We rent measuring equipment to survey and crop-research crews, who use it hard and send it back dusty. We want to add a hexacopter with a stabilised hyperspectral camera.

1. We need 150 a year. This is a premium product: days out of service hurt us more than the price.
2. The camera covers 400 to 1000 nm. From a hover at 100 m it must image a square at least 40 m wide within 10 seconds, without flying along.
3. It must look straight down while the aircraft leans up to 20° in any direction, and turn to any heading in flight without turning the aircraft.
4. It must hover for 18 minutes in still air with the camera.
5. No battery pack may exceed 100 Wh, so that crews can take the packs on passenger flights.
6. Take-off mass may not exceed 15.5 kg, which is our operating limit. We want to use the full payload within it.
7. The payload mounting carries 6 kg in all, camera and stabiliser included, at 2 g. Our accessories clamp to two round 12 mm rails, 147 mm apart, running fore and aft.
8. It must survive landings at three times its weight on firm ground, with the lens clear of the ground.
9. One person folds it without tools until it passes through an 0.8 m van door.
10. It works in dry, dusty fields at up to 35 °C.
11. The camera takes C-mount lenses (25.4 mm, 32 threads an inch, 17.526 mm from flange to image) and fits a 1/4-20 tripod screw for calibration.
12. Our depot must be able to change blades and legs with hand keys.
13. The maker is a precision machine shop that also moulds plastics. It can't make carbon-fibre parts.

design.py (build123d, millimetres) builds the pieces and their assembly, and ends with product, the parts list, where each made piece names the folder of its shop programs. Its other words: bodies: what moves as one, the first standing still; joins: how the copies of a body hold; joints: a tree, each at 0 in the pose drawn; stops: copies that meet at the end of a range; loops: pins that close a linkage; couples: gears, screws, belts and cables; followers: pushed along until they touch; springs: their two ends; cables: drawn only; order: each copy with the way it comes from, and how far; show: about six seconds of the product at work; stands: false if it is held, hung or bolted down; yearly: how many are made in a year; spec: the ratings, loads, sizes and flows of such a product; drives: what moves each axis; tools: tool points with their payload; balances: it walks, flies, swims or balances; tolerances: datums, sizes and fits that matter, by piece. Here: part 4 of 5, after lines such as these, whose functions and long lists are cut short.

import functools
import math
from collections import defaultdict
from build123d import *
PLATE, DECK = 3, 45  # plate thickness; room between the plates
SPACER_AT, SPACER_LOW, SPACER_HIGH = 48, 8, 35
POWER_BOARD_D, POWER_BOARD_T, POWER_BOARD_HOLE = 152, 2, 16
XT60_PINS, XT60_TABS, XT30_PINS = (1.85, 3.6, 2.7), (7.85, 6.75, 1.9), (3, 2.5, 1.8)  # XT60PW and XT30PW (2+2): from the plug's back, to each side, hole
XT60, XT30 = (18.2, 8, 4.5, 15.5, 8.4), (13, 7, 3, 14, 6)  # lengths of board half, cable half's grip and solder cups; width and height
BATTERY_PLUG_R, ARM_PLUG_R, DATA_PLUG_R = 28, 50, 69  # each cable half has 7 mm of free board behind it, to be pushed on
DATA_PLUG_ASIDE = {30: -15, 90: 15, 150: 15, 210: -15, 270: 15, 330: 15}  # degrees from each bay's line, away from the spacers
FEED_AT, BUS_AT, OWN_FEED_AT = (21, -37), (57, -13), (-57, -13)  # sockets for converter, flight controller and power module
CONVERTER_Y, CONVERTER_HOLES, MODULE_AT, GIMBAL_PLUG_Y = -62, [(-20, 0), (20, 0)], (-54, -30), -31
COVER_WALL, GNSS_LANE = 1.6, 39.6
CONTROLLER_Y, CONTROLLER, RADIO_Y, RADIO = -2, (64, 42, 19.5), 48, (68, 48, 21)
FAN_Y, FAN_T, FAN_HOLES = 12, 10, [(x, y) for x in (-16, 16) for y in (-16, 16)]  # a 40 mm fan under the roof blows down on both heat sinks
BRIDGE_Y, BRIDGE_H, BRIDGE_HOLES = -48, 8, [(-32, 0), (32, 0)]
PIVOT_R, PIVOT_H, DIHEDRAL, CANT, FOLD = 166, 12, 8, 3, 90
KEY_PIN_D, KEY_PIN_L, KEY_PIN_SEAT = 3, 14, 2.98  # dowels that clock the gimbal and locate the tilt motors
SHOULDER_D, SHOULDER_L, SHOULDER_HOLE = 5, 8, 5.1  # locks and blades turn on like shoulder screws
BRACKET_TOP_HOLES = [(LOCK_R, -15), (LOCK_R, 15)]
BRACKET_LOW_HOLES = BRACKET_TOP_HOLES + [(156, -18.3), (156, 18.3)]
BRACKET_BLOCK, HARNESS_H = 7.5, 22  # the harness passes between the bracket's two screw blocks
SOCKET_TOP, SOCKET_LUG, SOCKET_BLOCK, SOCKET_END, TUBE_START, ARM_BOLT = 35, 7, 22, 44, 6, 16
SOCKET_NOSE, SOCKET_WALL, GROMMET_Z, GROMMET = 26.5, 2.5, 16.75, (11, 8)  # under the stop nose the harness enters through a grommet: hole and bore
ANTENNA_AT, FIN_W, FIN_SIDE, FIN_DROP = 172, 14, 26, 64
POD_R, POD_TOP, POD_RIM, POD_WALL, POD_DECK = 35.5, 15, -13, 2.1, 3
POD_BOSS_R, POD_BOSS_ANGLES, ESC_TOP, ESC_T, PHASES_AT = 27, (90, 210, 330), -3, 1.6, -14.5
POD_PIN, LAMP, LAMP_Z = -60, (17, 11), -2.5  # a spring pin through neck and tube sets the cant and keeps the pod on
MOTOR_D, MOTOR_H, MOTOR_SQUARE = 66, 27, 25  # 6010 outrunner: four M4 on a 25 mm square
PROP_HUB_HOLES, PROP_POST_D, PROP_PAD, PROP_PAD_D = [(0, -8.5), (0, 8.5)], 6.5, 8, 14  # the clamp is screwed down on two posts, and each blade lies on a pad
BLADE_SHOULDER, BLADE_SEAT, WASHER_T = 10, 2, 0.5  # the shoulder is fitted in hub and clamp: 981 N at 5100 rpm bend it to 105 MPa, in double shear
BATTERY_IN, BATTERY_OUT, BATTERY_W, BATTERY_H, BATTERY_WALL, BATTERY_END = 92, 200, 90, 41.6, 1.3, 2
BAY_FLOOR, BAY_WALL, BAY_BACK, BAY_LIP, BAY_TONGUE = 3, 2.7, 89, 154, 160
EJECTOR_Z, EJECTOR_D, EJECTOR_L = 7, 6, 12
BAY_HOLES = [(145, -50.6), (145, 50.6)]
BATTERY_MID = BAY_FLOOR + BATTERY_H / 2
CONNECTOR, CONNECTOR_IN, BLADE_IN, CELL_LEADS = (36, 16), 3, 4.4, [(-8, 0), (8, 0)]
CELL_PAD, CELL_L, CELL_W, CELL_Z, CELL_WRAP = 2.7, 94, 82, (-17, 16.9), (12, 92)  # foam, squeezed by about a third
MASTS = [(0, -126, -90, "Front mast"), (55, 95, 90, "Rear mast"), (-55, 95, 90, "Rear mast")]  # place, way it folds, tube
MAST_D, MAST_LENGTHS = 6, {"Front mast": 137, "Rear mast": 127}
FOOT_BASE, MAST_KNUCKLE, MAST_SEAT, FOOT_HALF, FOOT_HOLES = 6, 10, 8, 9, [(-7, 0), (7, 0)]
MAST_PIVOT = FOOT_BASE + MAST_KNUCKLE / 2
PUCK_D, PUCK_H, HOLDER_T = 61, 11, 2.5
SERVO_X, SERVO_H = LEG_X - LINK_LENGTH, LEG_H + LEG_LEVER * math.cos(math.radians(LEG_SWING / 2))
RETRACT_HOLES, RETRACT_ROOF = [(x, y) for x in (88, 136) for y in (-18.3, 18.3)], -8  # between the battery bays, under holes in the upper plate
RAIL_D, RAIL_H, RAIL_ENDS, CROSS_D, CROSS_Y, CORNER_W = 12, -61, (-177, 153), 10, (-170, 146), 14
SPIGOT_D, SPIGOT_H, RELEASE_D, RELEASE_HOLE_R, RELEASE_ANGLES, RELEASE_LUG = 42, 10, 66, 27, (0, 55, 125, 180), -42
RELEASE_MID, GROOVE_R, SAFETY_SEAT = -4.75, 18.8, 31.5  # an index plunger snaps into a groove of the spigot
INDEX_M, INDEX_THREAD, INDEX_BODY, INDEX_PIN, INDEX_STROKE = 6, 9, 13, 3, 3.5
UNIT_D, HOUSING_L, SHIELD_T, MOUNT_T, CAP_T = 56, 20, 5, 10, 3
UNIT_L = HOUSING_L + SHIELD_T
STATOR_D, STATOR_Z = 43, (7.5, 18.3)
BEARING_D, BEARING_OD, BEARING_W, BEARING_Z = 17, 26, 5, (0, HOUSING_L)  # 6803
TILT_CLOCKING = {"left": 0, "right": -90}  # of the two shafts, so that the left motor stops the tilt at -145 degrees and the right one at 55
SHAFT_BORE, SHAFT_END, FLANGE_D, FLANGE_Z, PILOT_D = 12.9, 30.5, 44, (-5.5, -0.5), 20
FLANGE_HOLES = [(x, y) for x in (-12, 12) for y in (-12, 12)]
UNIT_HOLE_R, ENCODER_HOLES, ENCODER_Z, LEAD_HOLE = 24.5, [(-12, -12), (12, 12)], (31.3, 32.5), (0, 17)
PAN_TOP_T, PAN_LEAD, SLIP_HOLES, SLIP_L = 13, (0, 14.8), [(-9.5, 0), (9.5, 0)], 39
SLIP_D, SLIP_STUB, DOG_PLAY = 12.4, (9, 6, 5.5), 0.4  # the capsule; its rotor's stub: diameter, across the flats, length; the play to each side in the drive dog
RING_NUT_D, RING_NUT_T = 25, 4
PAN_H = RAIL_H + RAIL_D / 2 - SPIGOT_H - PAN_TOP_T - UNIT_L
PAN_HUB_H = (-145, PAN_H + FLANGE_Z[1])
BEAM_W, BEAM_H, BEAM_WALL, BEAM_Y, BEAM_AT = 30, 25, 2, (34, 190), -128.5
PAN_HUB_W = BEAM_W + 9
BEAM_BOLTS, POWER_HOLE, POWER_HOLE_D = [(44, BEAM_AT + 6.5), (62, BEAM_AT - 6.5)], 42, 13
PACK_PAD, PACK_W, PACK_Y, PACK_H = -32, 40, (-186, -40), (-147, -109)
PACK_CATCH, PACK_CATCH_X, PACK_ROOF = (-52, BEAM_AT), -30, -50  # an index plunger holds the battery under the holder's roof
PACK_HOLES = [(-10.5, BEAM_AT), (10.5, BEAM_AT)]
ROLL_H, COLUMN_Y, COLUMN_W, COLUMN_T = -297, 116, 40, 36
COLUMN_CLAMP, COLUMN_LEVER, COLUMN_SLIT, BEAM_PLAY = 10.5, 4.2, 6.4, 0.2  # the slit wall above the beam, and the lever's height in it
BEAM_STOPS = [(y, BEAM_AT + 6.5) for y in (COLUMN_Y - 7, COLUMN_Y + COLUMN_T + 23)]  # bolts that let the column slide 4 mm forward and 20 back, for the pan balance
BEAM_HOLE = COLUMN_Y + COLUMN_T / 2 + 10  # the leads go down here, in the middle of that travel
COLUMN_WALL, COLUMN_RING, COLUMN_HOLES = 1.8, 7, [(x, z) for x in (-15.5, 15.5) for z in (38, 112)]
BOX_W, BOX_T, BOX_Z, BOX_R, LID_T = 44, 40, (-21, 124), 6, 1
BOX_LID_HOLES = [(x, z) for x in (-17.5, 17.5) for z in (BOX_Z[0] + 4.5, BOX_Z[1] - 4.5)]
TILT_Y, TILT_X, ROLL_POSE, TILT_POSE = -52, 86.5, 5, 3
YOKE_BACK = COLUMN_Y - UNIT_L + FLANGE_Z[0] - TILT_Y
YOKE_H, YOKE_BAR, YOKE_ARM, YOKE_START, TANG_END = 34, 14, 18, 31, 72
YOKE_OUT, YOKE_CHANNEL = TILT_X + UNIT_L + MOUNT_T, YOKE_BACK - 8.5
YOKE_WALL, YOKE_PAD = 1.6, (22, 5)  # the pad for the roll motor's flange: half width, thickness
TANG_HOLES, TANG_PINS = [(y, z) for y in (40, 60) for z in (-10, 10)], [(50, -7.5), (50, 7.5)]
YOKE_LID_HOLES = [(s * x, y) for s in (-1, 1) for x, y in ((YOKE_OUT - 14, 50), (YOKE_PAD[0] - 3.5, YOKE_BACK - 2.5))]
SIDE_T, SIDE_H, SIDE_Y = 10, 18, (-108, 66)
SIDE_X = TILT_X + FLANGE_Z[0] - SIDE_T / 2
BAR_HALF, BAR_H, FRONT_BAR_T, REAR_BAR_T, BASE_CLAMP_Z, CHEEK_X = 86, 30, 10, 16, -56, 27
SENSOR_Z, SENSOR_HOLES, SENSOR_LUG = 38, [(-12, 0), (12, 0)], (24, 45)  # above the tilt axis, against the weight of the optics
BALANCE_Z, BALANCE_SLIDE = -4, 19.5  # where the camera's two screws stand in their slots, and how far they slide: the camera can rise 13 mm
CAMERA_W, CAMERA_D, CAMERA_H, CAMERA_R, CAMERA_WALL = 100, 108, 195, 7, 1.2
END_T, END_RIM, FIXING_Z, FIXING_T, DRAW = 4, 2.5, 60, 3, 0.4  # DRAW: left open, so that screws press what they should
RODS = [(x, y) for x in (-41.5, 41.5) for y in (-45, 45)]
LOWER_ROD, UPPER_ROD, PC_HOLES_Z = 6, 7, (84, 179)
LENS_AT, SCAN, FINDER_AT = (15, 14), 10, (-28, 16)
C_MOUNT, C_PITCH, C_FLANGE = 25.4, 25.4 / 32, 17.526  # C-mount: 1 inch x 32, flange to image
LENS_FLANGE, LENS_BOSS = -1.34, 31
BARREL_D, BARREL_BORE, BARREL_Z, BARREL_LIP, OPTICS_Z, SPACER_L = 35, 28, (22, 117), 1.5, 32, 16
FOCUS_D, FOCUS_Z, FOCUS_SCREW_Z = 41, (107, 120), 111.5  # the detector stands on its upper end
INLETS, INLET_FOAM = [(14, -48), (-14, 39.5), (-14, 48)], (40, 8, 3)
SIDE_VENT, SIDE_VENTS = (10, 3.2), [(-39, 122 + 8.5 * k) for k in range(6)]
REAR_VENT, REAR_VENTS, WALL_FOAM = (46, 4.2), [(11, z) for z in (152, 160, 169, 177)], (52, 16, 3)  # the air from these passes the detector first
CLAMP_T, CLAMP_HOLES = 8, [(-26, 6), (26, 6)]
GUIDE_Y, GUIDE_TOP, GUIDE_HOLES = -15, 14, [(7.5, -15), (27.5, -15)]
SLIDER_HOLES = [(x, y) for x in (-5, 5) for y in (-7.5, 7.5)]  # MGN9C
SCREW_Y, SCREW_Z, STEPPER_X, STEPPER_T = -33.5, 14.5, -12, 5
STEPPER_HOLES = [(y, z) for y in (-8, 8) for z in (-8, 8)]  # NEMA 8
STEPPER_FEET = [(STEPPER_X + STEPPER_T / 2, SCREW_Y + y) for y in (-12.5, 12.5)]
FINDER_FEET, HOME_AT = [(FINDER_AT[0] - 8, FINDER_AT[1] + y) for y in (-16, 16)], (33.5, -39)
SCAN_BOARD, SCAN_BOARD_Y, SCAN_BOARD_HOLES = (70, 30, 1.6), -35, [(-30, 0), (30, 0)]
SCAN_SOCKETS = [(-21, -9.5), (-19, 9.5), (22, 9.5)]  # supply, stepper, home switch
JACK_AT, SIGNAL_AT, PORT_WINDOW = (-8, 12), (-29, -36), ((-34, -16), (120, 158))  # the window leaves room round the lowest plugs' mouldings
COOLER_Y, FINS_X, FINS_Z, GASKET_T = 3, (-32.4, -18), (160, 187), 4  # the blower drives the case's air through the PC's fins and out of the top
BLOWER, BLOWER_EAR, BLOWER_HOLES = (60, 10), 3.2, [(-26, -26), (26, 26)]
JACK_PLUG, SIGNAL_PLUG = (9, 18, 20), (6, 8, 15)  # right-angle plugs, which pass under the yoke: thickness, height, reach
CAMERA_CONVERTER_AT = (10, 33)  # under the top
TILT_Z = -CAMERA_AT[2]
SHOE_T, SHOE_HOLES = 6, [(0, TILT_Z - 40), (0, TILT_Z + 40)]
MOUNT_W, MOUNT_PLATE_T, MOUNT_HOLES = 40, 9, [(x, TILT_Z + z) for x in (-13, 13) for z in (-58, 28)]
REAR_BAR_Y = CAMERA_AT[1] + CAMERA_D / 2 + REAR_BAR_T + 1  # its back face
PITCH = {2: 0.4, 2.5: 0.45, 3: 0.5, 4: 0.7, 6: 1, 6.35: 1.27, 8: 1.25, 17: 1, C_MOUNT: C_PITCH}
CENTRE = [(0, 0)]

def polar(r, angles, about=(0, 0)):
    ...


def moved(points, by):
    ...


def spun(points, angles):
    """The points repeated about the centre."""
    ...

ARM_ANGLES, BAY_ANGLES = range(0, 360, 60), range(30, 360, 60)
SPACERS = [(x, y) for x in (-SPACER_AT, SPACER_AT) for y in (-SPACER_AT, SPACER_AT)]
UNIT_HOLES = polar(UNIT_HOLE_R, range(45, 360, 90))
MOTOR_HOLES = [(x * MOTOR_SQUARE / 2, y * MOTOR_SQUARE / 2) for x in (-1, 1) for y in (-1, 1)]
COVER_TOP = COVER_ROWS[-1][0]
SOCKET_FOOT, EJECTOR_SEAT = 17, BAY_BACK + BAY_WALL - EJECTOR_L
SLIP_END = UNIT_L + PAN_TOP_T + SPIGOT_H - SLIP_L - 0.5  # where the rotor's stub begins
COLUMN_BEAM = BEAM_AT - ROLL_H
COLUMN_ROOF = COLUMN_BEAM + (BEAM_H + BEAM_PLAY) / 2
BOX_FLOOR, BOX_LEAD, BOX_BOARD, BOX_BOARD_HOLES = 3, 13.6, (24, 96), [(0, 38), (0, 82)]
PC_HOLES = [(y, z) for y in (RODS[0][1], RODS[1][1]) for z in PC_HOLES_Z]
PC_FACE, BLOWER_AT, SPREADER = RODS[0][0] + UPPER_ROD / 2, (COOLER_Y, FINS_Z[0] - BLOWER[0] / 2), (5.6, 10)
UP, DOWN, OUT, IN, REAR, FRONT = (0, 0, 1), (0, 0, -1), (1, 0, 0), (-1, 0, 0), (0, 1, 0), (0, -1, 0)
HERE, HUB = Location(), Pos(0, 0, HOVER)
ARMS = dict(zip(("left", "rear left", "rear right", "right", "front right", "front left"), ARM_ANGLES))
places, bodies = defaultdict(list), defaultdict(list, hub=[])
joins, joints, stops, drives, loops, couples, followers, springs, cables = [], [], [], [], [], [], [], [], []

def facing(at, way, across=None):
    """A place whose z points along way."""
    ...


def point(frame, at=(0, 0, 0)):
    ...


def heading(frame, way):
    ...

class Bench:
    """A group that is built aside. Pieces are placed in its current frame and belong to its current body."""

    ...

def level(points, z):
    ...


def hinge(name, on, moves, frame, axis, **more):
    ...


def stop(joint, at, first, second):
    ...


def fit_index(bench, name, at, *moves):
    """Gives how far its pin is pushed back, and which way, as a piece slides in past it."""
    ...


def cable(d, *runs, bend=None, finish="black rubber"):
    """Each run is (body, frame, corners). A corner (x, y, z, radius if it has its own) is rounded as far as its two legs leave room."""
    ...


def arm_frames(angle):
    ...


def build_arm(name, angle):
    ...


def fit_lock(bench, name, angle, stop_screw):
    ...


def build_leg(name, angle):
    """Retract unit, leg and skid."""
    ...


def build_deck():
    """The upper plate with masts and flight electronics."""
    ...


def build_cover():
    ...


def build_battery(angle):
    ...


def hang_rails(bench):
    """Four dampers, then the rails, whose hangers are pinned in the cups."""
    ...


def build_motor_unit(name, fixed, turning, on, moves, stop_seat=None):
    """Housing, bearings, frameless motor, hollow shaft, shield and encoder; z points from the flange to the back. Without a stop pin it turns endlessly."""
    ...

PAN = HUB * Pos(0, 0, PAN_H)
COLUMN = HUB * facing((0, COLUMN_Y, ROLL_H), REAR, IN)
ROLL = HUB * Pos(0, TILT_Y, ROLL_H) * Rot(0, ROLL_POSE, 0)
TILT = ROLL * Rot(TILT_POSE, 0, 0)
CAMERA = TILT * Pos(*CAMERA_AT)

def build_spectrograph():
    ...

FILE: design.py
def build_camera():
    lens, under, over = Pos(*LENS_AT), FIXING_Z - CLAMP_T, FIXING_Z + FIXING_T
    chassis = Bench("optics chassis", CAMERA, "cradle")
    chassis.put("Fixing plate", Pos(0, 0, FIXING_Z))
    clamps = [chassis.put("Barrel clamp", lens * Pos(0, 0, z), way) for z, way in ((under, DOWN), (over, UP))]
    chassis.each("Screw M3x25", level(moved(CLAMP_HOLES, LENS_AT), over + CLAMP_T))
    chassis.each("Lock nut M3", level(moved(CLAMP_HOLES, LENS_AT), under), DOWN)
    chassis.fit(build_spectrograph(), DOWN, 130)
    joins.extend([clamp, "Spectrograph barrel-1", "clamp"] for clamp in clamps)
    chassis.each("Screw M3x12", [(LENS_AT[0] + 6.5, LENS_AT[1] - 25.5, z + CLAMP_T / 2) for z in (under, over)], OUT, 60)
    chassis.put("Focus sleeve", lens)
    for way in (OUT, REAR):
        chassis.each("Set screw M3x4", [Vector(*LENS_AT, FOCUS_SCREW_Z) + Vector(way) * (BARREL_D / 2 + 4)], way)
    detector = Bench("detector", CAMERA * lens * Pos(0, 0, FOCUS_Z[1]), "cradle")
    detector.put("Order filter", Pos(0, 0, C_FLANGE - 1), DOWN, glue=detector.put("Detector"))  # on the sensor, where the wavelengths lie apart
    chassis.fit(detector, UP, 60)
    board_holes = moved(SCAN_BOARD_HOLES, (0, SCAN_BOARD_Y))
    chassis.each("Short spacer", level(board_holes, FIXING_Z), DOWN)
    chassis.each("Button screw M3x6", level(board_holes, over))
    chassis.put("Scan board", facing((0, SCAN_BOARD_Y, FIXING_Z - SPACER_LOW), DOWN, OUT), DOWN)
    chassis.each("Button screw M3x6", level(board_holes, FIXING_Z - SPACER_LOW - SCAN_BOARD[2]), DOWN)

    pc, face = Bench("computer", CAMERA, "cradle"), PC_FACE
    board = pc.put("PC board", Pos(face, 0, 0))
    pc.put("Solid-state drive", facing((face + 4, 0, sum(PC_HOLES_Z) / 2), IN, UP), IN, 20, glue=board)  # it is plugged into the board's M.2 socket and held by the board's own screw
    pc.step([pc.lay("Upper rod", Pos(x, y, over)) for x, y in RODS[:2]], IN, 20)
    pc.each("Screw M2.5x12", [(face + 5.6, y, z) for y, z in PC_HOLES], OUT, 20)
    pc.put("Blower", facing((face + SPREADER[1], *BLOWER_AT), OUT, REAR), OUT, 30)
    pc.each("Screw M2x6", [(face + SPREADER[1] + BLOWER_EAR, y, z) for y, z in moved(BLOWER_HOLES, BLOWER_AT)], OUT, 20)
    pc.put("Fin gasket", Pos(sum(FINS_X) / 2, COOLER_Y, FINS_Z[1]), glue=board)
    chassis.fit(pc, IN, 60)
    chassis.step([chassis.lay("Upper rod", Pos(x, y, over)) for x, y in RODS[2:]], UP, 40)
    chassis.each("Stud M3x16", level(RODS, over + 6.5), comes=DOWN)
    chassis.each("Lower rod", level(RODS, END_T), comes=DOWN)

    stepper = Bench("scan motor", CAMERA * facing((STEPPER_X, SCREW_Y, SCREW_Z), OUT, REAR), "cradle")
    stepper.put("Stepper bracket")
    unit = [stepper.lay("Stepper case"), stepper.lay("Stepper screw", body="lead screw")]
    stepper.step(unit, DOWN, 70)
    stepper.each("Screw M2x8", level(STEPPER_HOLES, STEPPER_T))
    stepper.on(CAMERA, "lens")
    nut = stepper.put("Scan nut", facing((LENS_AT[0], SCREW_Y, SCREW_Z), OUT), OUT)
    holder = stepper.put("Lens holder", way=OUT, glue=nut)

    bench = Bench("camera", CAMERA, "cradle")
    base = bench.put("Camera base")
    bench.put("Finder window", Pos(*FINDER_AT), DOWN, glue=base)
    for at in INLETS:
        bench.put("Inlet filter", Pos(*at, END_T), glue=base)
    slider = bench.lay("Guide slider", Pos(LENS_AT[0], GUIDE_Y), "lens")
    bench.step([bench.lay("Guide rail"), slider], UP, 40)
    bench.each("Sunk screw M4x10", level(GUIDE_HOLES, 0), DOWN)
    bench.fit(stepper, UP, 60)
    bench.put("Home switch", Pos(*HOME_AT, END_T))
    bench.put("Finder camera")
    bench.each("Screw M2x6", level(STEPPER_FEET + FINDER_FEET + [HOME_AT], 2), DOWN)
    bench.on(CAMERA, "lens")
    bench.each("Button screw M3x6", level(moved(SLIDER_HOLES, (LENS_AT[0], GUIDE_Y)), GUIDE_TOP + 3.5))
    bench.put("Lens", lens * Pos(0, 0, LENS_FLANGE), DOWN)
    bench.on(CAMERA, "cradle")
    bench.fit(chassis, UP, 120)
    bench.each("Sunk screw M3x10", level(RODS, 0), DOWN)

    case = Bench("camera sleeve", CAMERA, "cradle")
    sleeve = case.put("Camera sleeve")
    for piece, s, spots, sunk_to in (("Shoe rail", -1, SHOE_HOLES, SHOE_T - 1), ("Camera plate", 1, MOUNT_HOLES, MOUNT_PLATE_T - 4)):
        nuts = case.each("Clinch nut", [(x, s * (CAMERA_D / 2 - CAMERA_WALL), z) for x, z in spots], (0, -s, 0), 10)
        joins.extend([nut, sleeve, "press"] for nut in nuts)
        case.put(piece, facing((0, s * CAMERA_D / 2, 0), (0, s, 0), (-s, 0, 0)), (0, s, 0))
        case.each("Button screw M3x8", [(x, s * (CAMERA_D / 2 + sunk_to), z) for x, z in spots], (0, s, 0))
    (y, low), (_, high) = SIDE_VENTS[0], SIDE_VENTS[-1]
    case.put("Wall filter", facing((CAMERA_W / 2 - CAMERA_WALL, y, (low + high) / 2), IN, UP), IN, 20, glue=sleeve)
    for (x, low), (_, high) in (REAR_VENTS[:2], REAR_VENTS[2:]):
        case.put("Wall filter", facing((x, CAMERA_D / 2 - CAMERA_WALL, (low + high) / 2), FRONT, OUT), FRONT, 20, glue=sleeve)
    bench.fit(case, UP, 220)

    top = Bench("camera top", CAMERA * Pos(0, 0, CAMERA_H), "cradle")
    lid = top.put("Camera top", Rot(0, 180, 0))
    top.put("Camera socket", facing((*JACK_AT, 0), UP, FRONT))
    top.put("Trigger jack", facing((*SIGNAL_AT, 0), UP, IN))
    top.each("Socket nut", level([JACK_AT, SIGNAL_AT], -END_T), DOWN)
    top.put("Camera converter", facing((*CAMERA_CONVERTER_AT, -END_T), DOWN, OUT), DOWN, glue=lid)
    bench.fit(top, UP, 60)
    bench.each("Sunk screw M3x10", level(RODS, CAMERA_H))

    joints.append({"name": "scan", "type": "slide", "on": "cradle", "moves": "lens", "at": point(CAMERA, (LENS_AT[0], GUIDE_Y, END_T + 5)), "axis": heading(CAMERA, OUT), "range": [-SCAN / 2, SCAN / 2]})
    hinge("lead screw", "cradle", "lead screw", CAMERA * Pos(STEPPER_X, SCREW_Y, SCREW_Z), OUT)
    couples.append({"follows": "lead screw", "drive": "scan", "ratio": -360, "between": [unit[1], nut], "unit": True})
    drives.append({"joint": "scan", "by": unit, "rated": 15, "peak": 25, "speed": 1.4})
    for end in (-SCAN / 2, SCAN / 2):
        stop("scan", end, holder, base)
    return bench

def build_gimbal():
    roll_turning = ROLL * facing((0, YOKE_BACK - FLANGE_Z[0], 0), REAR, IN)
    roll_unit, roll_motor, _ = build_motor_unit("roll", COLUMN * Pos(0, 0, -UNIT_L), roll_turning, "pan arm", "yoke", "roll")
    column = Bench("column", COLUMN, "pan arm")
    column.put("Column")
    column.fit(roll_unit, DOWN, 60)
    column.each("Screw M2.5x20", level(UNIT_HOLES, COLUMN_RING), UP, 70)
    column.on(COLUMN * Pos(0, 0, COLUMN_T))
    box = column.put("Controller box")
    column.put("Cable bush", facing((0, BOX_Z[0], BOX_LEAD), FRONT), FRONT, 20, press=box)
    column.each("Screw M3x10", level(COLUMN_HOLES, BOX_FLOOR), UP, 60)
    column.put("Gimbal controller", Pos(0, 0, BOX_FLOOR))
    column.each("Screw M2.5x10", level(BOX_BOARD_HOLES, BOX_FLOOR + 7.6), UP, 60)
    column.put("Controller lid", Pos(0, 0, BOX_T))
    column.each("Button screw M2.5x8", level(BOX_LID_HOLES, BOX_T + LID_T))
    column.on(ROLL, "yoke")
    yoke = column.put("Yoke", way=FRONT)
    column.put("Cable bush", facing((0, YOKE_CHANNEL, -YOKE_H / 2), DOWN), DOWN, 20, press=yoke)
    column.each("Screw M3x10", [(x, YOKE_BACK - YOKE_PAD[1], z) for x, z in FLANGE_HOLES], FRONT)
    column.push_in("Yoke bush", facing((0, YOKE_BACK - YOKE_PAD[1], 0), FRONT), yoke, (FRONT, 3.1), (UP, 30))
    column.put("Yoke lid", Pos(0, 0, YOKE_H / 2), FRONT, 160, glue=yoke)
    column.each("Screw M2x6", level(YOKE_LID_HOLES, YOKE_H / 2 + LID_T), UP, 20)
    for s, side in ((1, "left"), (-1, "right")):
        fixed, turning = (frame * facing((s * TILT_X, 0, 0), (s, 0, 0), REAR) for frame in (ROLL, TILT))
        unit, tilt_motor, _ = build_motor_unit(f"{side} tilt", fixed, turning * Rot(0, 0, TILT_CLOCKING[side]), "yoke", "cradle", "tilt")
        unit.put("Yoke eye", Pos(0, 0, UNIT_L))
        unit.put("End cap", Pos(0, 0, UNIT_L + MOUNT_T))
        unit.each("Button screw M2.5x25", level(UNIT_HOLES, UNIT_L + MOUNT_T + CAP_T))
        unit.on(turning, "cradle")
        unit.put("Side arm", facing((0, 0, FLANGE_Z[0]), DOWN, OUT), DOWN)
        unit.each("Screw M3x12", level(FLANGE_HOLES, FLANGE_Z[0] - SIDE_T + 3), DOWN)
        column.fit(unit, FRONT, 120)
        pins = column.each("Key pin", [(s * (YOKE_OUT - MOUNT_T - KEY_PIN_L / 2), y, z) for y, z in TANG_PINS], (s, 0, 0))
        joins.extend([pin, yoke, "press"] for pin in pins)
        column.each("Screw M3x12", [(s * (YOKE_OUT - 3.2), y, z) for y, z in TANG_HOLES], (s, 0, 0))
    column.on(TILT, "cradle")
    bar = Bench("rear bar", TILT, "cradle")
    bar.put("Rear bar", facing((0, REAR_BAR_Y, 0), FRONT, OUT))
    bar.put("Gimbal sensor", facing((0, REAR_BAR_Y, SENSOR_Z), REAR, OUT), REAR, 20)
    bar.each("Screw M3x10", [(x, REAR_BAR_Y + 4, SENSOR_Z) for x, _ in SENSOR_HOLES], REAR, 30)
    column.fit(bar, REAR, 30)
    column.fit(build_camera(), DOWN, 220)
    column.put("Camera screw", facing((0, REAR_BAR_Y, BALANCE_Z), REAR), REAR, 25)
    column.put("Clamp lever M4x10", facing((MOUNT_W / 2 + 10, REAR_BAR_Y - 12, BASE_CLAMP_Z), OUT, REAR), OUT, 30)
    column.put("Shoe spacer", facing((0, SIDE_Y[0] + FRONT_BAR_T, BALANCE_Z), REAR), FRONT)
    front_bar = column.put("Front bar", facing((0, SIDE_Y[0] + FRONT_BAR_T, 0), FRONT, OUT), FRONT)
    column.put("Clamp lever M4x35", facing((0, SIDE_Y[0], BALANCE_Z), FRONT, (-1, 0, 0.2)), FRONT)
    for s in (-1, 1):
        column.put("Clamp lever M4x10", facing((s * SIDE_X, SIDE_Y[0] + FRONT_BAR_T - 1, -SIDE_H / 2 - 10), DOWN, (-s, 1, 0)), DOWN, 30)
        column.put("Clamp lever M4x10", facing((s * SIDE_X, REAR_BAR_Y - REAR_BAR_T / 2, -SIDE_H / 2 - 10), DOWN, REAR), DOWN, 30)
    column.put("Trigger socket", facing((-BAR_HALF, SIDE_Y[0] + FRONT_BAR_T - 1, 0), IN, REAR), IN, 30, glue=front_bar)

    bench, pan_motor, pan_shaft = build_motor_unit("pan", PAN, PAN, "hub", "pan arm")
    bench.name, roof = "gimbal", UNIT_L + PAN_TOP_T + SPIGOT_H
    pan_top = bench.put("Pan top", Pos(0, 0, UNIT_L))
    bench.each("Screw M2.5x20", level(UNIT_HOLES, UNIT_L + PAN_TOP_T - 2.7))
    bench.put("Cable bush", Pos(*PAN_LEAD, roof), press=pan_top)
    bench.put("Drive dog", way=DOWN, travel=30, body="pan arm", glue=pan_shaft)
    bench.step([bench.lay("Slip ring case", Pos(0, 0, roof)), bench.lay("Slip ring rotor", Pos(0, 0, roof), "pan arm")], UP, 60)
    bench.each("Screw M2x6", level(SLIP_HOLES, roof + 2))
    bench.on(HUB, "pan arm")
    pan_hub = bench.put("Pan hub", way=DOWN)
    bench.put("Harness bush", facing((0, BEAM_Y[0] - 3.5, BEAM_AT), REAR), REAR, press=pan_hub)
    bench.each("Screw M3x8", level(FLANGE_HOLES, PAN_H + FLANGE_Z[0] - 4), DOWN, 60)
    bench.put("End cap", facing((0, 0, PAN_HUB_H[0]), DOWN, OUT), DOWN)
    bench.each("Button screw M2.5x8", level(UNIT_HOLES, PAN_HUB_H[0] - CAP_T), DOWN)
    holder = bench.put("Pack holder", way=FRONT)
    bench.put("Pack plug", facing((0, PACK_Y[1], BEAM_AT), REAR, OUT), FRONT, 100, glue=holder)
    bench.each("Button screw M4x10", [(x, PACK_Y[1] + 4.2, z) for x, z in PACK_HOLES], FRONT, 100)
    catch = fit_index(bench, "battery catch", (PACK_CATCH_X, *PACK_CATCH), (IN, 40))
    bench.step([bench.lay("Gimbal battery")], FRONT, 100, aside=catch)
    beam = bench.put("Pan beam", way=REAR)
    bench.each("Screw M3x40", [(PAN_HUB_W / 2, y, z) for y, z in BEAM_BOLTS], OUT, 60)
    bench.put("Power bush", facing((0, POWER_HOLE, PAN_HUB_H[0]), DOWN), DOWN, 20, press=pan_hub)
    bench.push_in("Beam bush", Pos(0, BEAM_HOLE, BEAM_AT - BEAM_H / 2 + BEAM_WALL), beam, (UP, 4), (REAR, 80))
    bench.fit(column, REAR, 460)
    bench.each("Screw M3x35", [(BEAM_W / 2, y, z) for y, z in BEAM_STOPS], OUT, 50)
    bench.each("Lock nut M3", [(-BEAM_W / 2, y, z) for y, z in BEAM_STOPS], IN)
    bench.put("Clamp lever M4x40", facing((COLUMN_W / 2, COLUMN_Y + COLUMN_T / 2, ROLL_H + COLUMN_ROOF + COLUMN_LEVER), OUT, (0, 1, -0.5)), OUT, 50)
    bench.put("Beam plug", facing((0, BEAM_Y[1], BEAM_AT), REAR, OUT), REAR, 20, glue=beam)
    joins.append([pan_top, "Release ring-1", "clamp"])

    hinge("pan", "hub", "pan arm", PAN, UP)  # endless with the legs up; the controller centres it before it lowers them, and then keeps it within 45 degrees
    hinge("roll", "pan arm", "yoke", ROLL * Pos(0, YOKE_BACK + 15, 0), REAR, range=[-25 - ROLL_POSE, 25 - ROLL_POSE])
    hinge("tilt", "yoke", "cradle", ROLL, OUT, range=[-135 - TILT_POSE, 45 - TILT_POSE])
    drives.append({"joint": "pan", "by": pan_motor, "rated": 0.3, "peak": 1, "speed": 200})
    drives.append({"joint": "roll", "by": roll_motor, "rated": 0.3, "peak": 1, "speed": 30})
    drives.append({"joint": "tilt", "by": tilt_motor, "rated": 0.6, "peak": 2, "speed": 100})  # two motors, one on each side
    return bench


def build_aircraft():
    bench = Bench("aircraft", HUB, "hub")
    bench.put("Lower plate")
    for name, angle in ARMS.items():
        bench.on(HUB * Rot(0, 0, angle))
        bench.fit(build_arm(name, angle), UP, 200)
        bench.each("Sunk screw M3x10", level(BRACKET_LOW_HOLES, -PLATE), DOWN)
    bays = {}
    for angle in BAY_ANGLES:
        bench.on(HUB * Rot(0, 0, angle))
        bays[angle] = bench.put("Battery bay", travel=120)
        bench.each("Tapping screw", level(BAY_HOLES, -PLATE), DOWN, 20)
        bench.put("Battery socket")
        bench.put("Ejector", facing((EJECTOR_SEAT, 0, EJECTOR_Z), OUT), OUT, 30, glue=bays[angle])
    bench.on(HUB)
    bench.put("Accessory converter", facing((0, CONVERTER_Y, -PLATE), DOWN, OUT), DOWN)
    bench.each("Sunk screw M3x8", level(moved(CONVERTER_HOLES, (0, CONVERTER_Y)), 0), UP, 60)
    bench.each("Short spacer", level(SPACERS, 0), UP, 60)
    bench.each("Sunk screw M3x6", level(SPACERS, -PLATE), DOWN)
    power = Bench("power board", HUB * Pos(0, 0, SPACER_LOW + POWER_BOARD_T), "hub")
    board = power.put("Power board", Pos(0, 0, -POWER_BOARD_T))
    for piece, angles, r in (("Battery plug", BAY_ANGLES, BATTERY_PLUG_R), ("Arm plug", ARM_ANGLES, ARM_PLUG_R)):
        for angle in angles:
            power.put(piece, Rot(0, 0, angle) * Pos(r, 0, 0), travel=20, solder=board)
    bench.fit(power, UP, 80)
    bench.each("Long spacer", level(SPACERS, SPACER_LOW + POWER_BOARD_T), UP, 60)
    bench.fit(build_deck(), UP, 150)
    deck_screws = bench.each("Screw M3x10", level(spun(BRACKET_TOP_HOLES, ARM_ANGLES), DECK + PLATE))
    cover = build_cover()
    bench.steps.append({"group": cover.name, "steps": cover.steps})
    bench.bring(["@" + cover.name], ((UP, 40), (OUT, 280)))
    bench.each("Screw M3x12", level(SPACERS, DECK + 2 * PLATE), UP, 70)
    for (name, angle), screw in zip(ARMS.items(), deck_screws[1::2]):
        fit_lock(bench, name, angle, screw)
    for name in ("left", "right"):
        bench.on(HUB * Rot(0, 0, ARMS[name]))
        bench.fit(build_leg(name, ARMS[name]), DOWN, 200)
        bench.each("Sunk screw M3x10", level(RETRACT_HOLES, 0), UP, 80)
    bench.on(HUB)
    hang_rails(bench)
    bench.fit(build_gimbal(), DOWN, 120)
    fit_index(bench, "gimbal catch", (0, SAFETY_SEAT, RAIL_H + RAIL_D / 2 + RELEASE_MID), (REAR, 30), (DOWN, 32), (OUT, 300))
    for angle in BAY_ANGLES:
        battery, case = build_battery(angle)
        bench.on(HUB * Rot(0, 0, angle))
        bench.fit(battery, OUT, 140)
        joins.append([case, bays[angle], "snap"])
    return bench.steps


order = build_aircraft()

# Supply rails
#   44.4 V, 38 A in hover, 106 A peak: six 22.2 V packs in three series pairs, joined on the power board. Each pack's current passes its fuse and its 60 A management board,
#   so two pairs bear the peak. The boards report cells, current and temperature over the signal blades and CAN; one button wakes all six, which precharge and close
#   only when their voltages match, and the flight controller doesn't arm unless all six report.
#   18 V 1 A: power module, behind the board's 1 A fuse, for the flight controller alone, and through it 5 V for the sensors and the cover's fan.
#   18 V 5 A (radio 8 W, camera 45 W, and the flight controller's second input) and 7.4 V 8 A (servos): accessory converter, each outlet fused, behind the board's 7 A fuse.
#   14.4 V, 0.6 A holding, 2.3 A at rated torque, 24 A peak: gimbal battery, for the gimbal alone, which it runs for over two hours.
#   12 V 5 A: camera converter, for PC and blower.
#   5 V 3 A: the PC's ports and header, for detector, finder camera and scan board.
# Drivers and inputs
#   Rotor motors, 17 A peak, and pod lamps: the speed controller in each pod; 1.5 mm2 pair and CAN lead from the arm plug through bracket, socket and tube.
#   Their CAN bus, and the packs', is the track round the power board, with 120 ohm at each end and no terminator in any unit; 500 kbit/s allows for the 0.6 m stubs.
#   Leg servos, 3 A each, with their own potentiometers: servo leads from the converter, which passes on the flight controller's pulses.
#   Inertial units, GNSS pucks, radio: bus leads to the flight controller. Antennas: coaxial leads from the radio.
#   Pan, roll and tilt motors and their encoders: the board in each motor, on a bus lead from the gimbal controller through the hollow shafts. A winding of 1 ohm takes
#   1 A holding and 9 A for a second, which is 1 W and 81 W, or 6 A from the battery.
#   Slip ring, 2 A a way: eight ways for the pan motor's supply and two for its bus; from the gimbal plug, four for the camera's 18 V, two for CAN (pan, tilt and trigger
#   commands, from the radio) and four for the two Ethernet pairs (100BASE-TX) that take the finder's video and the PC's screen to the radio: 20 of its 24 ways, and the
#   plug's 10 poles. The controller passes supply and Ethernet on in the camera's lead of 8 cores.
#   Gimbal sensor and trigger socket: from the tilt boards, through the tilt shafts.
#   Scan stepper, 0.4 A a coil, and home switch: scan board. Detector, finder camera, blower and trigger: the PC. The cover's fan: the flight controller, always on.
#   There are no brakes and no wired stop button: a stick command by radio stops the rotors.
# Cooling
#   Flight electronics, 18 W: 1.8 l/s from the roof over both heat sinks hold controller and radio about 37 K over the outside air.
#   Camera, 45 W: 1.5 l/s come in through 1300 mm2 of filtered slots and leave through the PC's fins, which run about 35 K over it at full load.
RED_WIRE, GREY_WIRE = "#b0202a rubber", "#55585c rubber"
TOP_DECK = HUB * Pos(0, 0, DECK + PLATE)


def wire_aircraft():
    plugs, cells = SPACER_LOW + POWER_BOARD_T, BATTERY_IN + BATTERY_END + CONNECTOR_IN + CELL_PAD
    for name, angle in ARMS.items():
        (root, arm, pod), body = arm_frames(angle), f"{name} arm"
        for d, s, rise, finish in ((3, -1, -1, RED_WIRE), (2, 0, 1.5, GREY_WIRE), (3, 1, -1, "black rubber")):
            y, start = s * XT30_PINS[1], (ARM_PLUG_R + sum(XT30[:3 if s else 2]), s * XT30_PINS[1], plugs + XT30[4] / 2)
            slack = [start, (108, y, start[2]), (108, y, DECK - 4), (129, y, DECK - 4), (129, y, HARNESS_H)]
            cable(d, ("hub", root, slack), (body, arm, [(x, s * 1.6, GROMMET_Z + rise) for x in (-2, TUBE_START + 4)]),
                  (body, pod, [(POD_PIN + 3, y, -5), (-POD_R - 2, y, 0), (-17, y, 0)]), finish=finish)
        cable(4, (body, pod, [(PHASES_AT, 0, ESC_TOP + 6), (PHASES_AT, 0, POD_TOP)]))
        cable(1.2, (body, pod, [(POD_R - 3.5, 0, LAMP_Z - 6), (24, 0, LAMP_Z - 6), (24, 0, ESC_TOP - ESC_T)]))
    for angle in BAY_ANGLES:
        bay = HUB * Rot(0, 0, angle)
        for y, finish in ((-XT60_PINS[1], RED_WIRE), (XT60_PINS[1], "black rubber")):
            cable(3.5, ("hub", bay, [(BAY_BACK - 5, y, 23), (77, y, 23), (66, y, plugs + XT60[4] / 2), (BATTERY_PLUG_R + sum(XT60[:3]), y, plugs + XT60[4] / 2)]), finish=finish)
        socket = polar(DATA_PLUG_R, [DATA_PLUG_ASIDE[angle]])[0]
        cable(2, ("hub", bay, [(BAY_BACK - 5, 0, 30), (socket[0] + 8, 0, 30), (*socket, 30), (*socket, plugs + 6)]), finish=GREY_WIRE)
        for (y, _), finish in zip(CELL_LEADS, (RED_WIRE, "black rubber")):
            cable(3.5, ("hub", bay, [(cells - CELL_PAD, y, BATTERY_MID), (cells, y, BATTERY_MID)]), finish=finish)
        ends = (BATTERY_IN + BATTERY_END + 0.8, BATTERY_OUT - BATTERY_END - 0.8)
        cable(0.5, ("hub", bay, [(x, 0, BATTERY_MID + z) for x, z in ((ends[0], 14), (ends[0], 17.4), (ends[1], 17.4), (ends[1], 14))]))  # ribbon to the gauge
    face, side = CONVERTER_Y + 20, 28
    cable(3.5, ("hub", HUB, [(*FEED_AT, plugs + 11), (*FEED_AT, 34), (0, -2, 34), (0, -2, -13), (0, face, -13)]), finish=RED_WIRE)
    cable(3, ("hub", HUB, [(-10, face, -10), (-4, 3, -10), (-4, 3, 34), (-56, 3, 34), (-56, 3, 58), (-32, 3, 58)]))
    cable(3, ("hub", HUB, [(*BUS_AT, plugs + 6), (*BUS_AT, 58), (32, BUS_AT[1], 58)]), finish=GREY_WIRE)
    (x, y), gimbal_plug = MODULE_AT, RAIL_H + RAIL_D / 2 + PLATE + 8
    cable(2, ("hub", HUB, [(*OWN_FEED_AT, plugs + 7), (*OWN_FEED_AT, 63), (x - 5, y, 63), (x - 5, y, DECK + PLATE + 8)]), finish=RED_WIRE)
    cable(2, ("hub", TOP_DECK, [(x + 9, y + 9, 4), (x + 9, -12, 4), (-32, -12, 4)]))
    cable(2.5, ("hub", HUB, [(11, face, -10), (11, GIMBAL_PLUG_Y, -10), (11, GIMBAL_PLUG_Y, gimbal_plug)]))
    cable(3, ("hub", HUB, [(-11, GIMBAL_PLUG_Y, gimbal_plug), (-11, GIMBAL_PLUG_Y, -22), (4, 3.5, -22), (4, 3.5, 34), (54, 6, 34), (54, 6, 65), (46, 37, 65), (34, 37, 65)]), finish=GREY_WIRE)
    cable(3, ("hub", HUB, [(4, -4, RAIL_H + RAIL_D / 2 + 2), (4, -4, -33), (0, GIMBAL_PLUG_Y, -33), (0, GIMBAL_PLUG_Y, gimbal_plug)]))
    cable(3, ("hub", TOP_DECK, [(10, 19, 10), (10, 24, 10)]))
    cable(1.5, ("hub", TOP_DECK, [(-20, FAN_Y, COVER_TOP - 9), (-28, FAN_Y, COVER_TOP - 9), (-28, FAN_Y, CONTROLLER[2])]), finish=RED_WIRE)
    for s, name in ((1, "left"), (-1, "right")):
        root, arm, _ = arm_frames(ARMS[name])
        cable(3, ("hub", HUB, [(s * side, CONVERTER_Y + 6, -10), (s * 52, CONVERTER_Y + 6, -10)]), ("hub", root, [(72, 48, SERVO_H), (SERVO_X - 10, 48, SERVO_H)]))
        cable(3, ("hub", TOP_DECK, [(s * 15, BRIDGE_Y + 13, 14), (s * 15, -23, 14)]))
        fin = ANTENNA_AT - 16
        cable(2, ("hub", TOP_DECK, [(s * 34, 30, 10), (s * 54, 30, 10), (s * 72, 0, 3.5)]), ("hub", root, [(104, 0, 51.5), (128, 25, 49.5), (PIVOT_R - 4, 27, 49.5), (PIVOT_R - 4, 27, PIVOT_H)]),
              (f"{name} arm", arm, [(30, 24, 4), (70, 13.7, 16), (fin - 8, 13.7, 16), (fin, FIN_SIDE, -10), (fin, FIN_SIDE, -50), (ANTENNA_AT - 7.5, FIN_SIDE, -50)]))
    for number, (x, y, way, mast_tube) in enumerate(MASTS, 1):
        lane, top = math.copysign(GNSS_LANE, x), MAST_SEAT + MAST_LENGTHS[mast_tube]
        deck = [(math.copysign(32, x), 8, 3.5), (lane, 8, 3.5), (lane, y, 3.5), (lane - math.copysign(8, x), y + 6, 44)] if x else \
               [(26, -12, 19.5), (26, -12, 30), (34, -34, 30), (35, -60, 16), (35, -72, 3.5), (35, y + 4, 3.5), (36, y + 4, 50)]
        cable(2.5, ("hub", TOP_DECK, deck), (f"mast {number}", TOP_DECK * Pos(x, y, MAST_PIVOT) * Rot(0, 0, way), [(-7, 0, 48), (-4.3, 0, 70), (-4.3, 0, top - 28), (-12, 0, top - 10), (-12, 0, top + HOLDER_T)]))


def wire_gimbal():
    roof, board = UNIT_L + PAN_TOP_T + SPIGOT_H, ENCODER_Z[1]
    tilt_units = {s: ROLL * facing((s * TILT_X, 0, 0), (s, 0, 0), REAR) for s in (1, -1)}
    for body, unit in (("hub", PAN), ("pan arm", COLUMN * Pos(0, 0, -UNIT_L)), *(("yoke", unit) for unit in tilt_units.values())):
        cable(2.5, (body, unit, [(*LEAD_HOLE, ENCODER_Z[0]), (*LEAD_HOLE, STATOR_Z[1])]), finish=RED_WIRE)
    cable(2.5, ("hub", PAN, [(0, -2, roof + 2), (0, -2, roof + 11), (*PAN_LEAD, roof + 11), (*PAN_LEAD, board)]))

    plug_z = COLUMN_T + BOX_LEAD

    def down_the_column(x):
        drop = BEAM_HOLE - COLUMN_Y - 2
        return "pan arm", COLUMN, [(-x, COLUMN_BEAM, drop, 12), (-x, 124, drop), (-x, 106, plug_z), (-x, BOX_BOARD[1], plug_z)]

    cable(3, ("pan arm", HUB, [(-1.5, 0, PAN_H + SLIP_END - SLIP_STUB[2]), (-1.5, 0, BEAM_AT, 12), (-2, 34, BEAM_AT), (-3.7, 50, BEAM_AT)]), down_the_column(-3.7))
    for x, z, finish in ((3, 1.2, RED_WIRE), (5.3, -1.2, "black rubber")):
        cable(2.2, ("pan arm", HUB, [(1.2, PACK_Y[1] + 3, BEAM_AT + z), (1.8, 34, BEAM_AT + z), (x, 56, BEAM_AT)]), down_the_column(x), finish=finish)
    (x, y), (d, height, reach) = JACK_AT, JACK_PLUG
    cable(3.5, ("cradle", CAMERA, [(x, y - reach, CAMERA_H + height - d / 2)]), ("pan arm", CAMERA, [(x, -46, CAMERA_H + height - d / 2, 14), (x, -46, CAMERA_H + 66, 14)]),
          ("pan arm", HUB, [(0, -50, -180), (-8, -6, -186, 13), (-30, -4, -256, 13), (-22, 25, -256, 13), (0, POWER_HOLE - 16, -161, 12), (0, POWER_HOLE + 12.5, BEAM_AT + 1, 11)]), down_the_column(0), bend=26)

    cable(2.5, ("pan arm", COLUMN, [(-10, BOX_BOARD[0], plug_z), (-10, 10, plug_z), (-10, 10, board - UNIT_L)]))
    channel, groove = YOKE_CHANNEL, TILT_X + UNIT_L + 3

    def along_the_yoke(s, z):
        return [(s * groove, channel, z, 32), (s * groove, 20, z), (s * (TILT_X + ENCODER_Z[0]), 15, z)]

    for s in (1, -1):
        cable(2.5, ("pan arm", COLUMN, [(-s * 5, BOX_BOARD[0], plug_z), (-s * 5, 1.7, plug_z), (-s * 1.7, 1.7, 12)]),
              ("yoke", ROLL, [(s * 1.7, channel, 1.7, 7.6), *along_the_yoke(s, 1.7)]))
    cable(2.5, ("pan arm", COLUMN, [(0, BOX_BOARD[0], plug_z), (0, BOX_Z[0] - 7, plug_z, 12), (0, -46, 66), (0, -86, 48), (0, -80, 10)]),
          ("yoke", ROLL, [(0, 168, -40), (0, channel, -32, 8), (0, channel, -4, 8), (-50, channel, -1.7), *along_the_yoke(-1, -1.7)]), bend=24)

    over, inside = TILT_X + board + 1.25, SIDE_X - SIDE_T / 2 - 7

    def through_the_shaft(s):
        return "yoke", ROLL, [(s * over, -12, 0), (s * over, 0, 0, 6.1)]

    cable(2, through_the_shaft(1), ("cradle", TILT, [(inside - 4, 0, 0), (56, REAR_BAR_Y + 12, -2), (40, REAR_BAR_Y + 10, SENSOR_Z), (18, REAR_BAR_Y + 10, SENSOR_Z)]))
    bar = SIDE_Y[0] + FRONT_BAR_T - 1
    cable(2, through_the_shaft(-1), ("cradle", TILT, [(-inside, 0, 0), (-inside, -34, -14), (-92, bar + 34, -22), (-92, bar, -26), (-92, bar, -9)]))
    (x, y), (d, height, reach) = SIGNAL_AT, SIGNAL_PLUG
    cable(2.5, ("cradle", CAMERA, [(x - reach, y, CAMERA_H + height - d / 2), (-57, y, CAMERA_H + height - d / 2, 9)]),
          ("cradle", TILT, [(-62, -82, 56), (-102, -92, 42), (-116, bar, 2), (-BAR_HALF - 12, bar, 0)]), bend=40)


def wire_camera():
    pc, converter, sockets = PC_FACE + 5.6, CAMERA_H - END_T - 11, FIXING_Z - SPACER_LOW - SCAN_BOARD[2] - 6
    (inlet, motor, switch), x = [(u, SCAN_BOARD_Y - v) for u, v in SCAN_SOCKETS], LENS_AT[0]
    supply, data, lane = (JACK_AT[0] + 1.5, JACK_AT[1] + 1.5), (JACK_AT[0] - 1.5, JACK_AT[1] - 1.5), COOLER_Y + BLOWER[0] / 2 + 5
    for d, corners in ((2.5, [(*supply, CAMERA_H - 10), (*supply, 168), (0, CAMERA_CONVERTER_AT[1], 168), (0, CAMERA_CONVERTER_AT[1], converter)]),
                       (3, [(*data, CAMERA_H - 10), (*data, 170), (data[0], -32, 170), (pc, -32, 170)]),
                       (2.5, [(*SIGNAL_AT, CAMERA_H - 10), (SIGNAL_AT[0], -42, TILT_Z + 51)]),
                       (3, [(-12, lane, converter + 6), (-22, lane, converter + 6), (-22, lane, 165), (pc, lane, 165)]),
                       (3.5, [(x, 2, FOCUS_Z[1] + 38), (x, 2, 170), (x, -32, 163), (pc, -32, 163)]),
                       (3, [(-23, 10, 28), (-23, 10, 90), (pc, 10, 90)]),
                       (1.5, [(pc + 8, lane - 5, 110), (pc + 8, lane + 2, 110), (pc, lane + 2, 110)]),
                       (2.5, [(pc - 0.8, -8, PC_HOLES_Z[0] - 3.5), (pc - 0.8, -8, 32), (*inlet, 32), (*inlet, sockets)]),
                       (2.5, [(*motor, sockets), (*motor, 38), (motor[0], SCREW_Y - 6, 30), (motor[0], SCREW_Y - 6, SCREW_Z + 10)]),
                       (2, [(*switch, sockets), (*switch, 37), (HOME_AT[0] + 1, HOME_AT[1], 26), (HOME_AT[0] + 1, HOME_AT[1], END_T + 9)])):
        cable(d, ("cradle", CAMERA, corners))


wire_aircraft()
wire_gimbal()
wire_camera()


# The pieces

BLACK, GREY, RED, CHARCOAL, STEEL = "#1d1f23 anodised aluminium", "#34373c anodised aluminium", "#c8202c plastic", "#26282b anodised aluminium", "stainless steel"
AL, AL_HARD, AL_SHEET, AL_SECTION = "aluminium 6061-T6", "aluminium 7075-T6", "aluminium 5052-H32", "aluminium 6063-T6"
NYLON, CASING, RUBBER, SPRING_STEEL = "PA6-GF30", "PC-ABS V0", "rubber EPDM", "stainless spring steel 301"
LAMINATE = "phenolic laminate"


def made(material, finish, *names, **more):
    return {name: {"folder": name.lower().replace(" ", "_"), "material": material, "finish": finish, **more} for name in names}


def thread(male, d, start, end):
    return {"male": male, "d": d, "pitch": PITCH[d], "from": list(start), "to": list(end)}


def tapped_at(d, points, z0, z1):
    return [thread(False, d, (x, y, z0), (x, y, z1)) for x, y in points]


def bought(what, finish, material=None, grams=None, threads=None):
    return {key: value for key, value in dict(bought=what, finish=finish, material=material, grams=grams, threads=threads).items() if value}


SCREW_KINDS = {"Screw": "ISO4762", "Button screw": "ISO7380", "Sunk screw": "ISO10642", "Set screw": "ISO4026", "Stud": "ROD"}
SCREWS = {name: (SCREW_KINDS[kind], *(float(v) for v in size.split("x"))) for name in places for kind, _, size in [name.partition(" M")] if kind in SCREW_KINDS}
ROTOR_MOTOR = "brushless outrunner motor 6010, 130 rpm/V, 44 V 750 W"
GIMBAL_MOTOR = "frameless torque motor 43 x 10, 14.4 V, 1 ohm, 0.3 N m, 1 N m at 9 A in the winding"
SERVO = "geared servo 7.4 V 3.4 N m, 270 degrees, standard case, with 8 mm flatted servo shaft"
STEPPER = "unipolar stepper motor NEMA 8, 5 V 0.4 A, with lead screw 4 x 1 and nut"
GUIDE, SLIP_RING = "miniature ball guide MGN9C, rail tapped from below", "capsule slip ring 12.4 x 39, 24 ways 2 A, for 100 Mbit Ethernet, with drive flats"
DETENT, INDEX = "ball plunger 6 x 7, ball 5, 1.6 mm stroke, 7 to 12 N", "spring index plunger M6 with pull knob, pin 3, 3.5 mm stroke, 3 to 12 N"
BLACK_PLASTIC, DARK_STEEL, BOARD = "#1b1c1f plastic", "blackened steel", "#1f5a34 plastic"

pieces = {
    **made(AL_HARD, CHARCOAL, "Lower plate", "Upper plate", "Gimbal plate"),
    **made(AL, "#3a3d42 anodised aluminium", "Arm tube", "Mirrored arm tube", "Leg tube"),
    **made(AL_HARD, "#3a3d42 anodised aluminium", "Skid tube"),  # a landing on one cap bends it to 326 MPa
    **made(AL, "#3a3d42 anodised aluminium", "Rail"),
    **made(LAMINATE, "#3a3d42 plastic", "Cross tube", "Front mast", "Rear mast"),
    **made(AL_HARD, BLACK, "Hinge bracket", "Arm socket", "Retract base", "Leg holder", "Servo crank", "Retract link"),
    **made(AL_HARD, "aluminium", "Propeller hub", "Propeller clamp"),
    **made(AL_HARD, BLACK, "Motor shaft", threads=[thread(True, BEARING_D, (0, 0, SHAFT_END), (0, 0, UNIT_L + 1))]),

    **made(AL_HARD, BLACK, "Ring nut", threads=tapped_at(BEARING_D, CENTRE, 0, RING_NUT_T)),
    **made(AL, BLACK, "Sensor bridge", "Mast foot", "Mast knuckle", "Spring collar", "Rail hanger", "Rail corner", "Rail saddle", "Release ring", "Motor housing",
           "End shield", "Pan top", "Pan hub", "Pack holder", "Pan beam", "Column", "Controller box", "Yoke", "Yoke eye", "Side arm", "Front bar", "Rear bar", "Shoe spacer",
           "Shoe rail", "Camera plate", "Lower rod", "Upper rod", "Barrel clamp", "Spectrograph barrel", "Slit adapter", "Optics spacer", "Lens holder", "Stepper bracket",
           "Focus sleeve", "Damper post"),
    **made(AL, GREY, "End cap", "Damper cup", "Camera base", "Camera top"),
    **made(AL_SECTION, GREY, "Camera sleeve"),
    **made(AL_SHEET, BLACK, "Controller lid", "Yoke lid", "Fixing plate"),
    **made("stainless steel 303", STEEL, "Pivot pin"),
    **made(SPRING_STEEL, STEEL, "Leg spring"),
    **made(NYLON, RED, "Arm lock"),
    **made(NYLON, RED, "Red pod", folder="motor_pod"),
    **made(NYLON, BLACK_PLASTIC, "Black pod", folder="motor_pod"),
    **made(NYLON, RED, "Red pod cover", folder="pod_cover"),
    **made(NYLON, BLACK_PLASTIC, "Black pod cover", folder="pod_cover"),
    **made(NYLON, BLACK_PLASTIC, "Left blade", "Right blade", "Skid tee", "Puck holder"),
    **made(CASING, "#2c2f34 plastic", "Battery bay", "Battery case", "Battery lid"),
    **made(CASING, BLACK_PLASTIC, "Top cover"),
    **made("ASA", BLACK_PLASTIC, "Antenna holder", "Beam plug", "Slit hood", "Drive dog"),
    **made(RUBBER, "#45484d rubber", "Skid cap"),
    **made("FR4", BOARD, "Power board", "Scan board"),
    **{name: bought(f"{standard} M{m:g}x{length:g}", DARK_STEEL) for name, (standard, m, length) in SCREWS.items()},
    "Tapping screw": bought("TAPPING 2.9x9.5", DARK_STEEL),
    "Lock nut M3": bought("ISO10511 M3", STEEL),
    "Lock nut M4": bought("ISO10511 M4", STEEL),
    "Flanged screw": bought("flanged socket screw M3 x 16", DARK_STEEL, "steel C45", 1.4, [thread(True, 3, (0, 0, 0), (0, 0, -16))]),
    "Flanged nut": bought("flanged nylon-insert nut M3", STEEL, "stainless steel 304", 0.6, tapped_at(3, CENTRE, 0, 4)),
    "Socket nut": bought("ISO4035 M8", STEEL),
    "Wave washer": bought("light wave spring washer 5.3 x 11, 15 N at 0.5 mm, free height 1.5", STEEL, SPRING_STEEL, 0.2),  # drawn flat, at its fitted height
    "Clinch nut": bought("CLINCH M3", STEEL),
    "Pin clip": bought("DIN6799 5", STEEL),
    "Catch pin": bought("ISO2338 4x16", STEEL),
    "Cross pin": bought("ISO2338 4x40", STEEL),
    "Link pin": bought("ISO2338 6x30", STEEL),
    "Key pin": bought("ISO2338 3x14", STEEL),
    "Stop pin": bought("hardened dowel pin ISO 8734 4 x 8", STEEL, "stainless steel 420", 0.8),
    "Pod pin": bought("spring pin ISO 8752 3 x 30", STEEL, SPRING_STEEL, 1),
    "Tee pin": bought("spring pin ISO 8752 4 x 26", STEEL, SPRING_STEEL, 1.6),
    "Cup pin": bought("spring pin ISO 8752 3 x 26", STEEL, SPRING_STEEL, 0.9),
    "Deck sleeve": bought("flanged compression limiter 4.3 x 6 x 3", "aluminium", AL, 0.25),
    "Post washer": bought("large washer 4.3 x 20 x 1.5", STEEL, "stainless steel 304", 3.5),
    "Detent case": bought(DETENT, STEEL, "stainless steel 304", 0.6),
    "Detent ball": bought(DETENT, STEEL, "stainless steel 420", 0.5),
    "Index sleeve": bought(INDEX, STEEL, "stainless steel 304", 6, [thread(True, INDEX_M, (0, 0, 0), (0, 0, -INDEX_THREAD))]),
    "Index pin": bought(INDEX, BLACK_PLASTIC, "stainless steel 420", 2.5),
    "Ejector": bought("spring plunger 6 x 12, pin 3, 4 mm stroke, 10 to 18 N", STEEL, "stainless steel 304", 1.6),
    "Bearing inner ring": bought("BEARING 6803", STEEL),
    "Bearing outer ring": bought("BEARING 6803", STEEL),
    "Preload spring": bought("bearing preload wave spring 25.8 x 21.6 x 0.3, free height 2.5, 80 N at 1", STEEL, SPRING_STEEL, 0.4),  # drawn as a ring, at its fitted height
    "Pivot bush": bought("polymer plain bush 6 x 8 x 15", "#55585c plastic", "acetal (POM)", 0.45),
    "Crank bush": bought("flanged polymer plain bush 8 x 10 x 6", "#55585c plastic", "acetal (POM)", 0.35),
    "Servo spacer": bought("round spacer 7 x 4.3 x 12", BLACK, AL, 0.8),
    "Shoulder screw": bought("stainless shoulder screw 5 x 8, M4", STEEL, "stainless steel 304", 3.4, [thread(True, 4, (0, 0, -SHOULDER_L), (0, 0, -SHOULDER_L - 5))]),
    "Blade screw": bought("hardened precision shoulder screw 5 f9 x 10, M4", STEEL, "stainless steel 420", 3.7, [thread(True, 4, (0, 0, -BLADE_SHOULDER), (0, 0, -BLADE_SHOULDER - 5))]),
    "Spring screw": bought("stainless shoulder screw 4 x 10, M3", STEEL, "stainless steel 304", 2.1, [thread(True, 3, (0, 0, -10), (0, 0, -16))]),
    "Thumb screw": bought("knurled thumb screw with collar, DIN 464 M3 x 14", DARK_STEEL, "stainless steel 304", 3.8, [thread(True, 3, (0, 0, -5), (0, 0, -14))]),
    "Camera screw": bought("knurled camera screw 1/4-20 x 16", STEEL, "stainless steel 304", 11, [thread(True, 6.35, (0, 0, -6), (0, 0, -16))]),
    "Short spacer": bought("hexagon spacer M3 x 8", "aluminium", AL, 0.4, tapped_at(3, CENTRE, SPACER_LOW, 0)),
    "Long spacer": bought("hexagon spacer M3 x 35, male and female", "aluminium", AL, 2.4, tapped_at(3, CENTRE, SPACER_HIGH, SPACER_HIGH - 8) + [thread(True, 3, (0, 0, 0), (0, 0, -6))]),
    **{f"Clamp lever M4x{stud}": bought(f"adjustable clamping lever M4 x {stud}", "#c8202c paint", AL, 5 + stud / 10, [thread(True, 4, (0, 0, 0), (0, 0, -stud))]) for stud in (10, 16, 35, 40)},
    "Damper": bought("silicone gel damping grommet 20 x 8 x 15.5, groove 13 x 2, 20 Shore A", "black rubber", "silicone", 4),
    "Motor stator": bought(ROTOR_MOTOR, "copper", "copper", 145, tapped_at(4, MOTOR_HOLES, 0, 6)),
    "Motor bell": bought(ROTOR_MOTOR, "#17181b paint", AL, 85, tapped_at(3, PROP_HUB_HOLES, MOTOR_H, MOTOR_H - 4.5)),
    "Speed controller": bought("sensorless speed controller 52 V 25 A with heat sink and plugs", BOARD, "FR4", 48),
    "Pod lamp": bought("status LED lamp 17 x 11, 5 V 20 mA", "#7fe0c0 plastic", "PC", 0.8),
    "Cell stack": bought("lithium polymer cells 6S 22.2 V 4.5 Ah with thermistor", "aluminium", AL, 520),
    "Battery gauge": bought("battery gauge board 6S with button and four lamps", "#aeb3b8 plastic", "FR4", 8),
    "Battery socket": bought("blade battery socket 60 A with three signal blades", BLACK_PLASTIC, "PBT-GF30", 9),
    "Battery connector": bought("battery management board 6S 60 A with fuse, precharge and cut-off switch, current sensor, isolated CAN and blade connector", BLACK_PLASTIC, "FR4", 13),
    "Cell pad": bought("adhesive foam pad 80 x 33 x 4", "black rubber", "foam", 1),
    "Cell wrap": bought("adhesive foam strip 230 x 80 x 3", "black rubber", "foam", 2),
    "Inlet filter": bought("black open-cell filter foam 40 x 8 x 3, 30 pores an inch", "black rubber", "foam", 0.05),
    "Wall filter": bought("black open-cell filter foam 52 x 16 x 3, 30 pores an inch", "black rubber", "foam", 0.1),
    "Fin gasket": bought("adhesive foam frame 61 x 16.4 x 6", "black rubber", "foam", 0.2),
    "Cable bush": bought("rubber grommet 4.2 x 2.7", "black rubber", RUBBER, 0.05),
    "Arm grommet": bought("rubber grommet 11 x 8 for a 2.5 wall, with rounded lips", "black rubber", RUBBER, 0.4),
    "Harness bush": bought("rubber grommet 10 x 9", "black rubber", RUBBER, 0.2),
    "Yoke bush": bought("rubber grommet 12 x 11", "black rubber", RUBBER, 0.1),
    "Power bush": bought("rubber grommet 13 x 12.2", "black rubber", RUBBER, 0.1),
    "Beam bush": bought("rubber grommet 16 x 15", "black rubber", RUBBER, 0.1),
    "Pack plug": bought("XT30 plug 30 A with cable sleeve", BLACK_PLASTIC, "PA6", 3),
    "Battery plug": bought("XT60PW board plug and XT60 cable socket 60 A", "#e0a818 plastic", "PA6", 7),
    "Arm plug": bought("XT30PW (2+2) board plug and cable socket 30 A", "#e0a818 plastic", "PA6", 2),
    "Gimbal plug": bought("keyed plug and socket, 10 poles 3 A", BLACK_PLASTIC, "PA6", 5),
    "Accessory converter": bought("DC converter 52 V to 18 V 5 A and 7.4 V 8 A, each outlet fused", BLACK, AL, 62, tapped_at(3, CONVERTER_HOLES, 0, 8)),
    "Power module": bought("DC converter 52 V to 18 V 1 A", BLACK, AL, 7),
    "Flight controller": bought("flight controller with inertial unit, barometer and two supply inputs, 18 V 8 W", "#8d9196 paint", AL, 66),
    "Inertial unit": bought("inertial measurement unit 5 V 1 W", "#8d9196 paint", AL, 40),
    "Radio unit": bought("radio and video link 2.4 GHz with CAN and Ethernet, 18 V 8 W", "#8d9196 paint", AL, 70),
    "Heat sink": bought("finned heat sink 45 x 36 x 8 with thermal adhesive, 4 K/W in the fan's air", BLACK, AL, 14),
    "GNSS puck": bought("GNSS receiver and compass 5 V 0.5 W", "white plastic", "ABS", 45),
    "Antenna": bought("dipole antenna 2.4 GHz", BLACK_PLASTIC, "ABS", 9),
    "Servo case": bought(SERVO, BLACK_PLASTIC, AL, 64),
    "Servo output": bought(SERVO, STEEL, "stainless steel 304", 19),
    "Gimbal stator": bought(GIMBAL_MOTOR, "copper", "copper", 58),
    "Gimbal rotor": bought(GIMBAL_MOTOR, STEEL, "steel C45", 26),
    "Encoder magnet": bought("encoder magnet ring 23 x 17", DARK_STEEL, "steel C45", 2),
    "Encoder board": bought("magnetic encoder and motor driver board 14.4 V 10 A", BOARD, "FR4", 7),
    "Slip ring case": bought(SLIP_RING, BLACK_PLASTIC, "PC", 10),
    "Slip ring rotor": bought(SLIP_RING, BLACK_PLASTIC, "PC", 3),
    "Gimbal battery": bought("battery pack 4S 14.4 V 1.58 Ah, lithium, 25 A peak, in a hard case with protection, thermistor and XT30 socket", "#34373c plastic", "PC-ABS", 200),
    "Gimbal controller": bought("three-axis gimbal controller board 14.4 V 2 W, 25 A peak to its motors, with the camera's lines passed through", BOARD, "FR4", 28),
    "Gimbal sensor": bought("gimbal inertial sensor 5 V 0.3 W", BLACK, AL, 32),
    "Trigger socket": bought("trigger socket box", BLACK_PLASTIC, "PA6", 5),
    "Lens": bought("C-mount lens 18.5 mm f/2.8, 400 to 1000 nm", "#7d848c paint", AL, 75, [thread(True, C_MOUNT, (0, 0, 0), (0, 0, 4))]),
    "Slit": bought("slit foil 30 um x 9.6 mm", DARK_STEEL, "stainless steel 304", 0.2),
    "Collimator": bought("mounted collimating lens 28 mm", "clear", "glass", 18),
    "Grating prism": bought("mounted prism-grating-prism 28 mm, keyed cell", "clear", "glass", 30),
    "Focusing lens": bought("mounted focusing lens 28 mm", "clear", "glass", 18),
    "Order filter": bought("order-sorting filter 13 x 11 x 1, long-pass over its red half", "clear", "glass", 0.35),
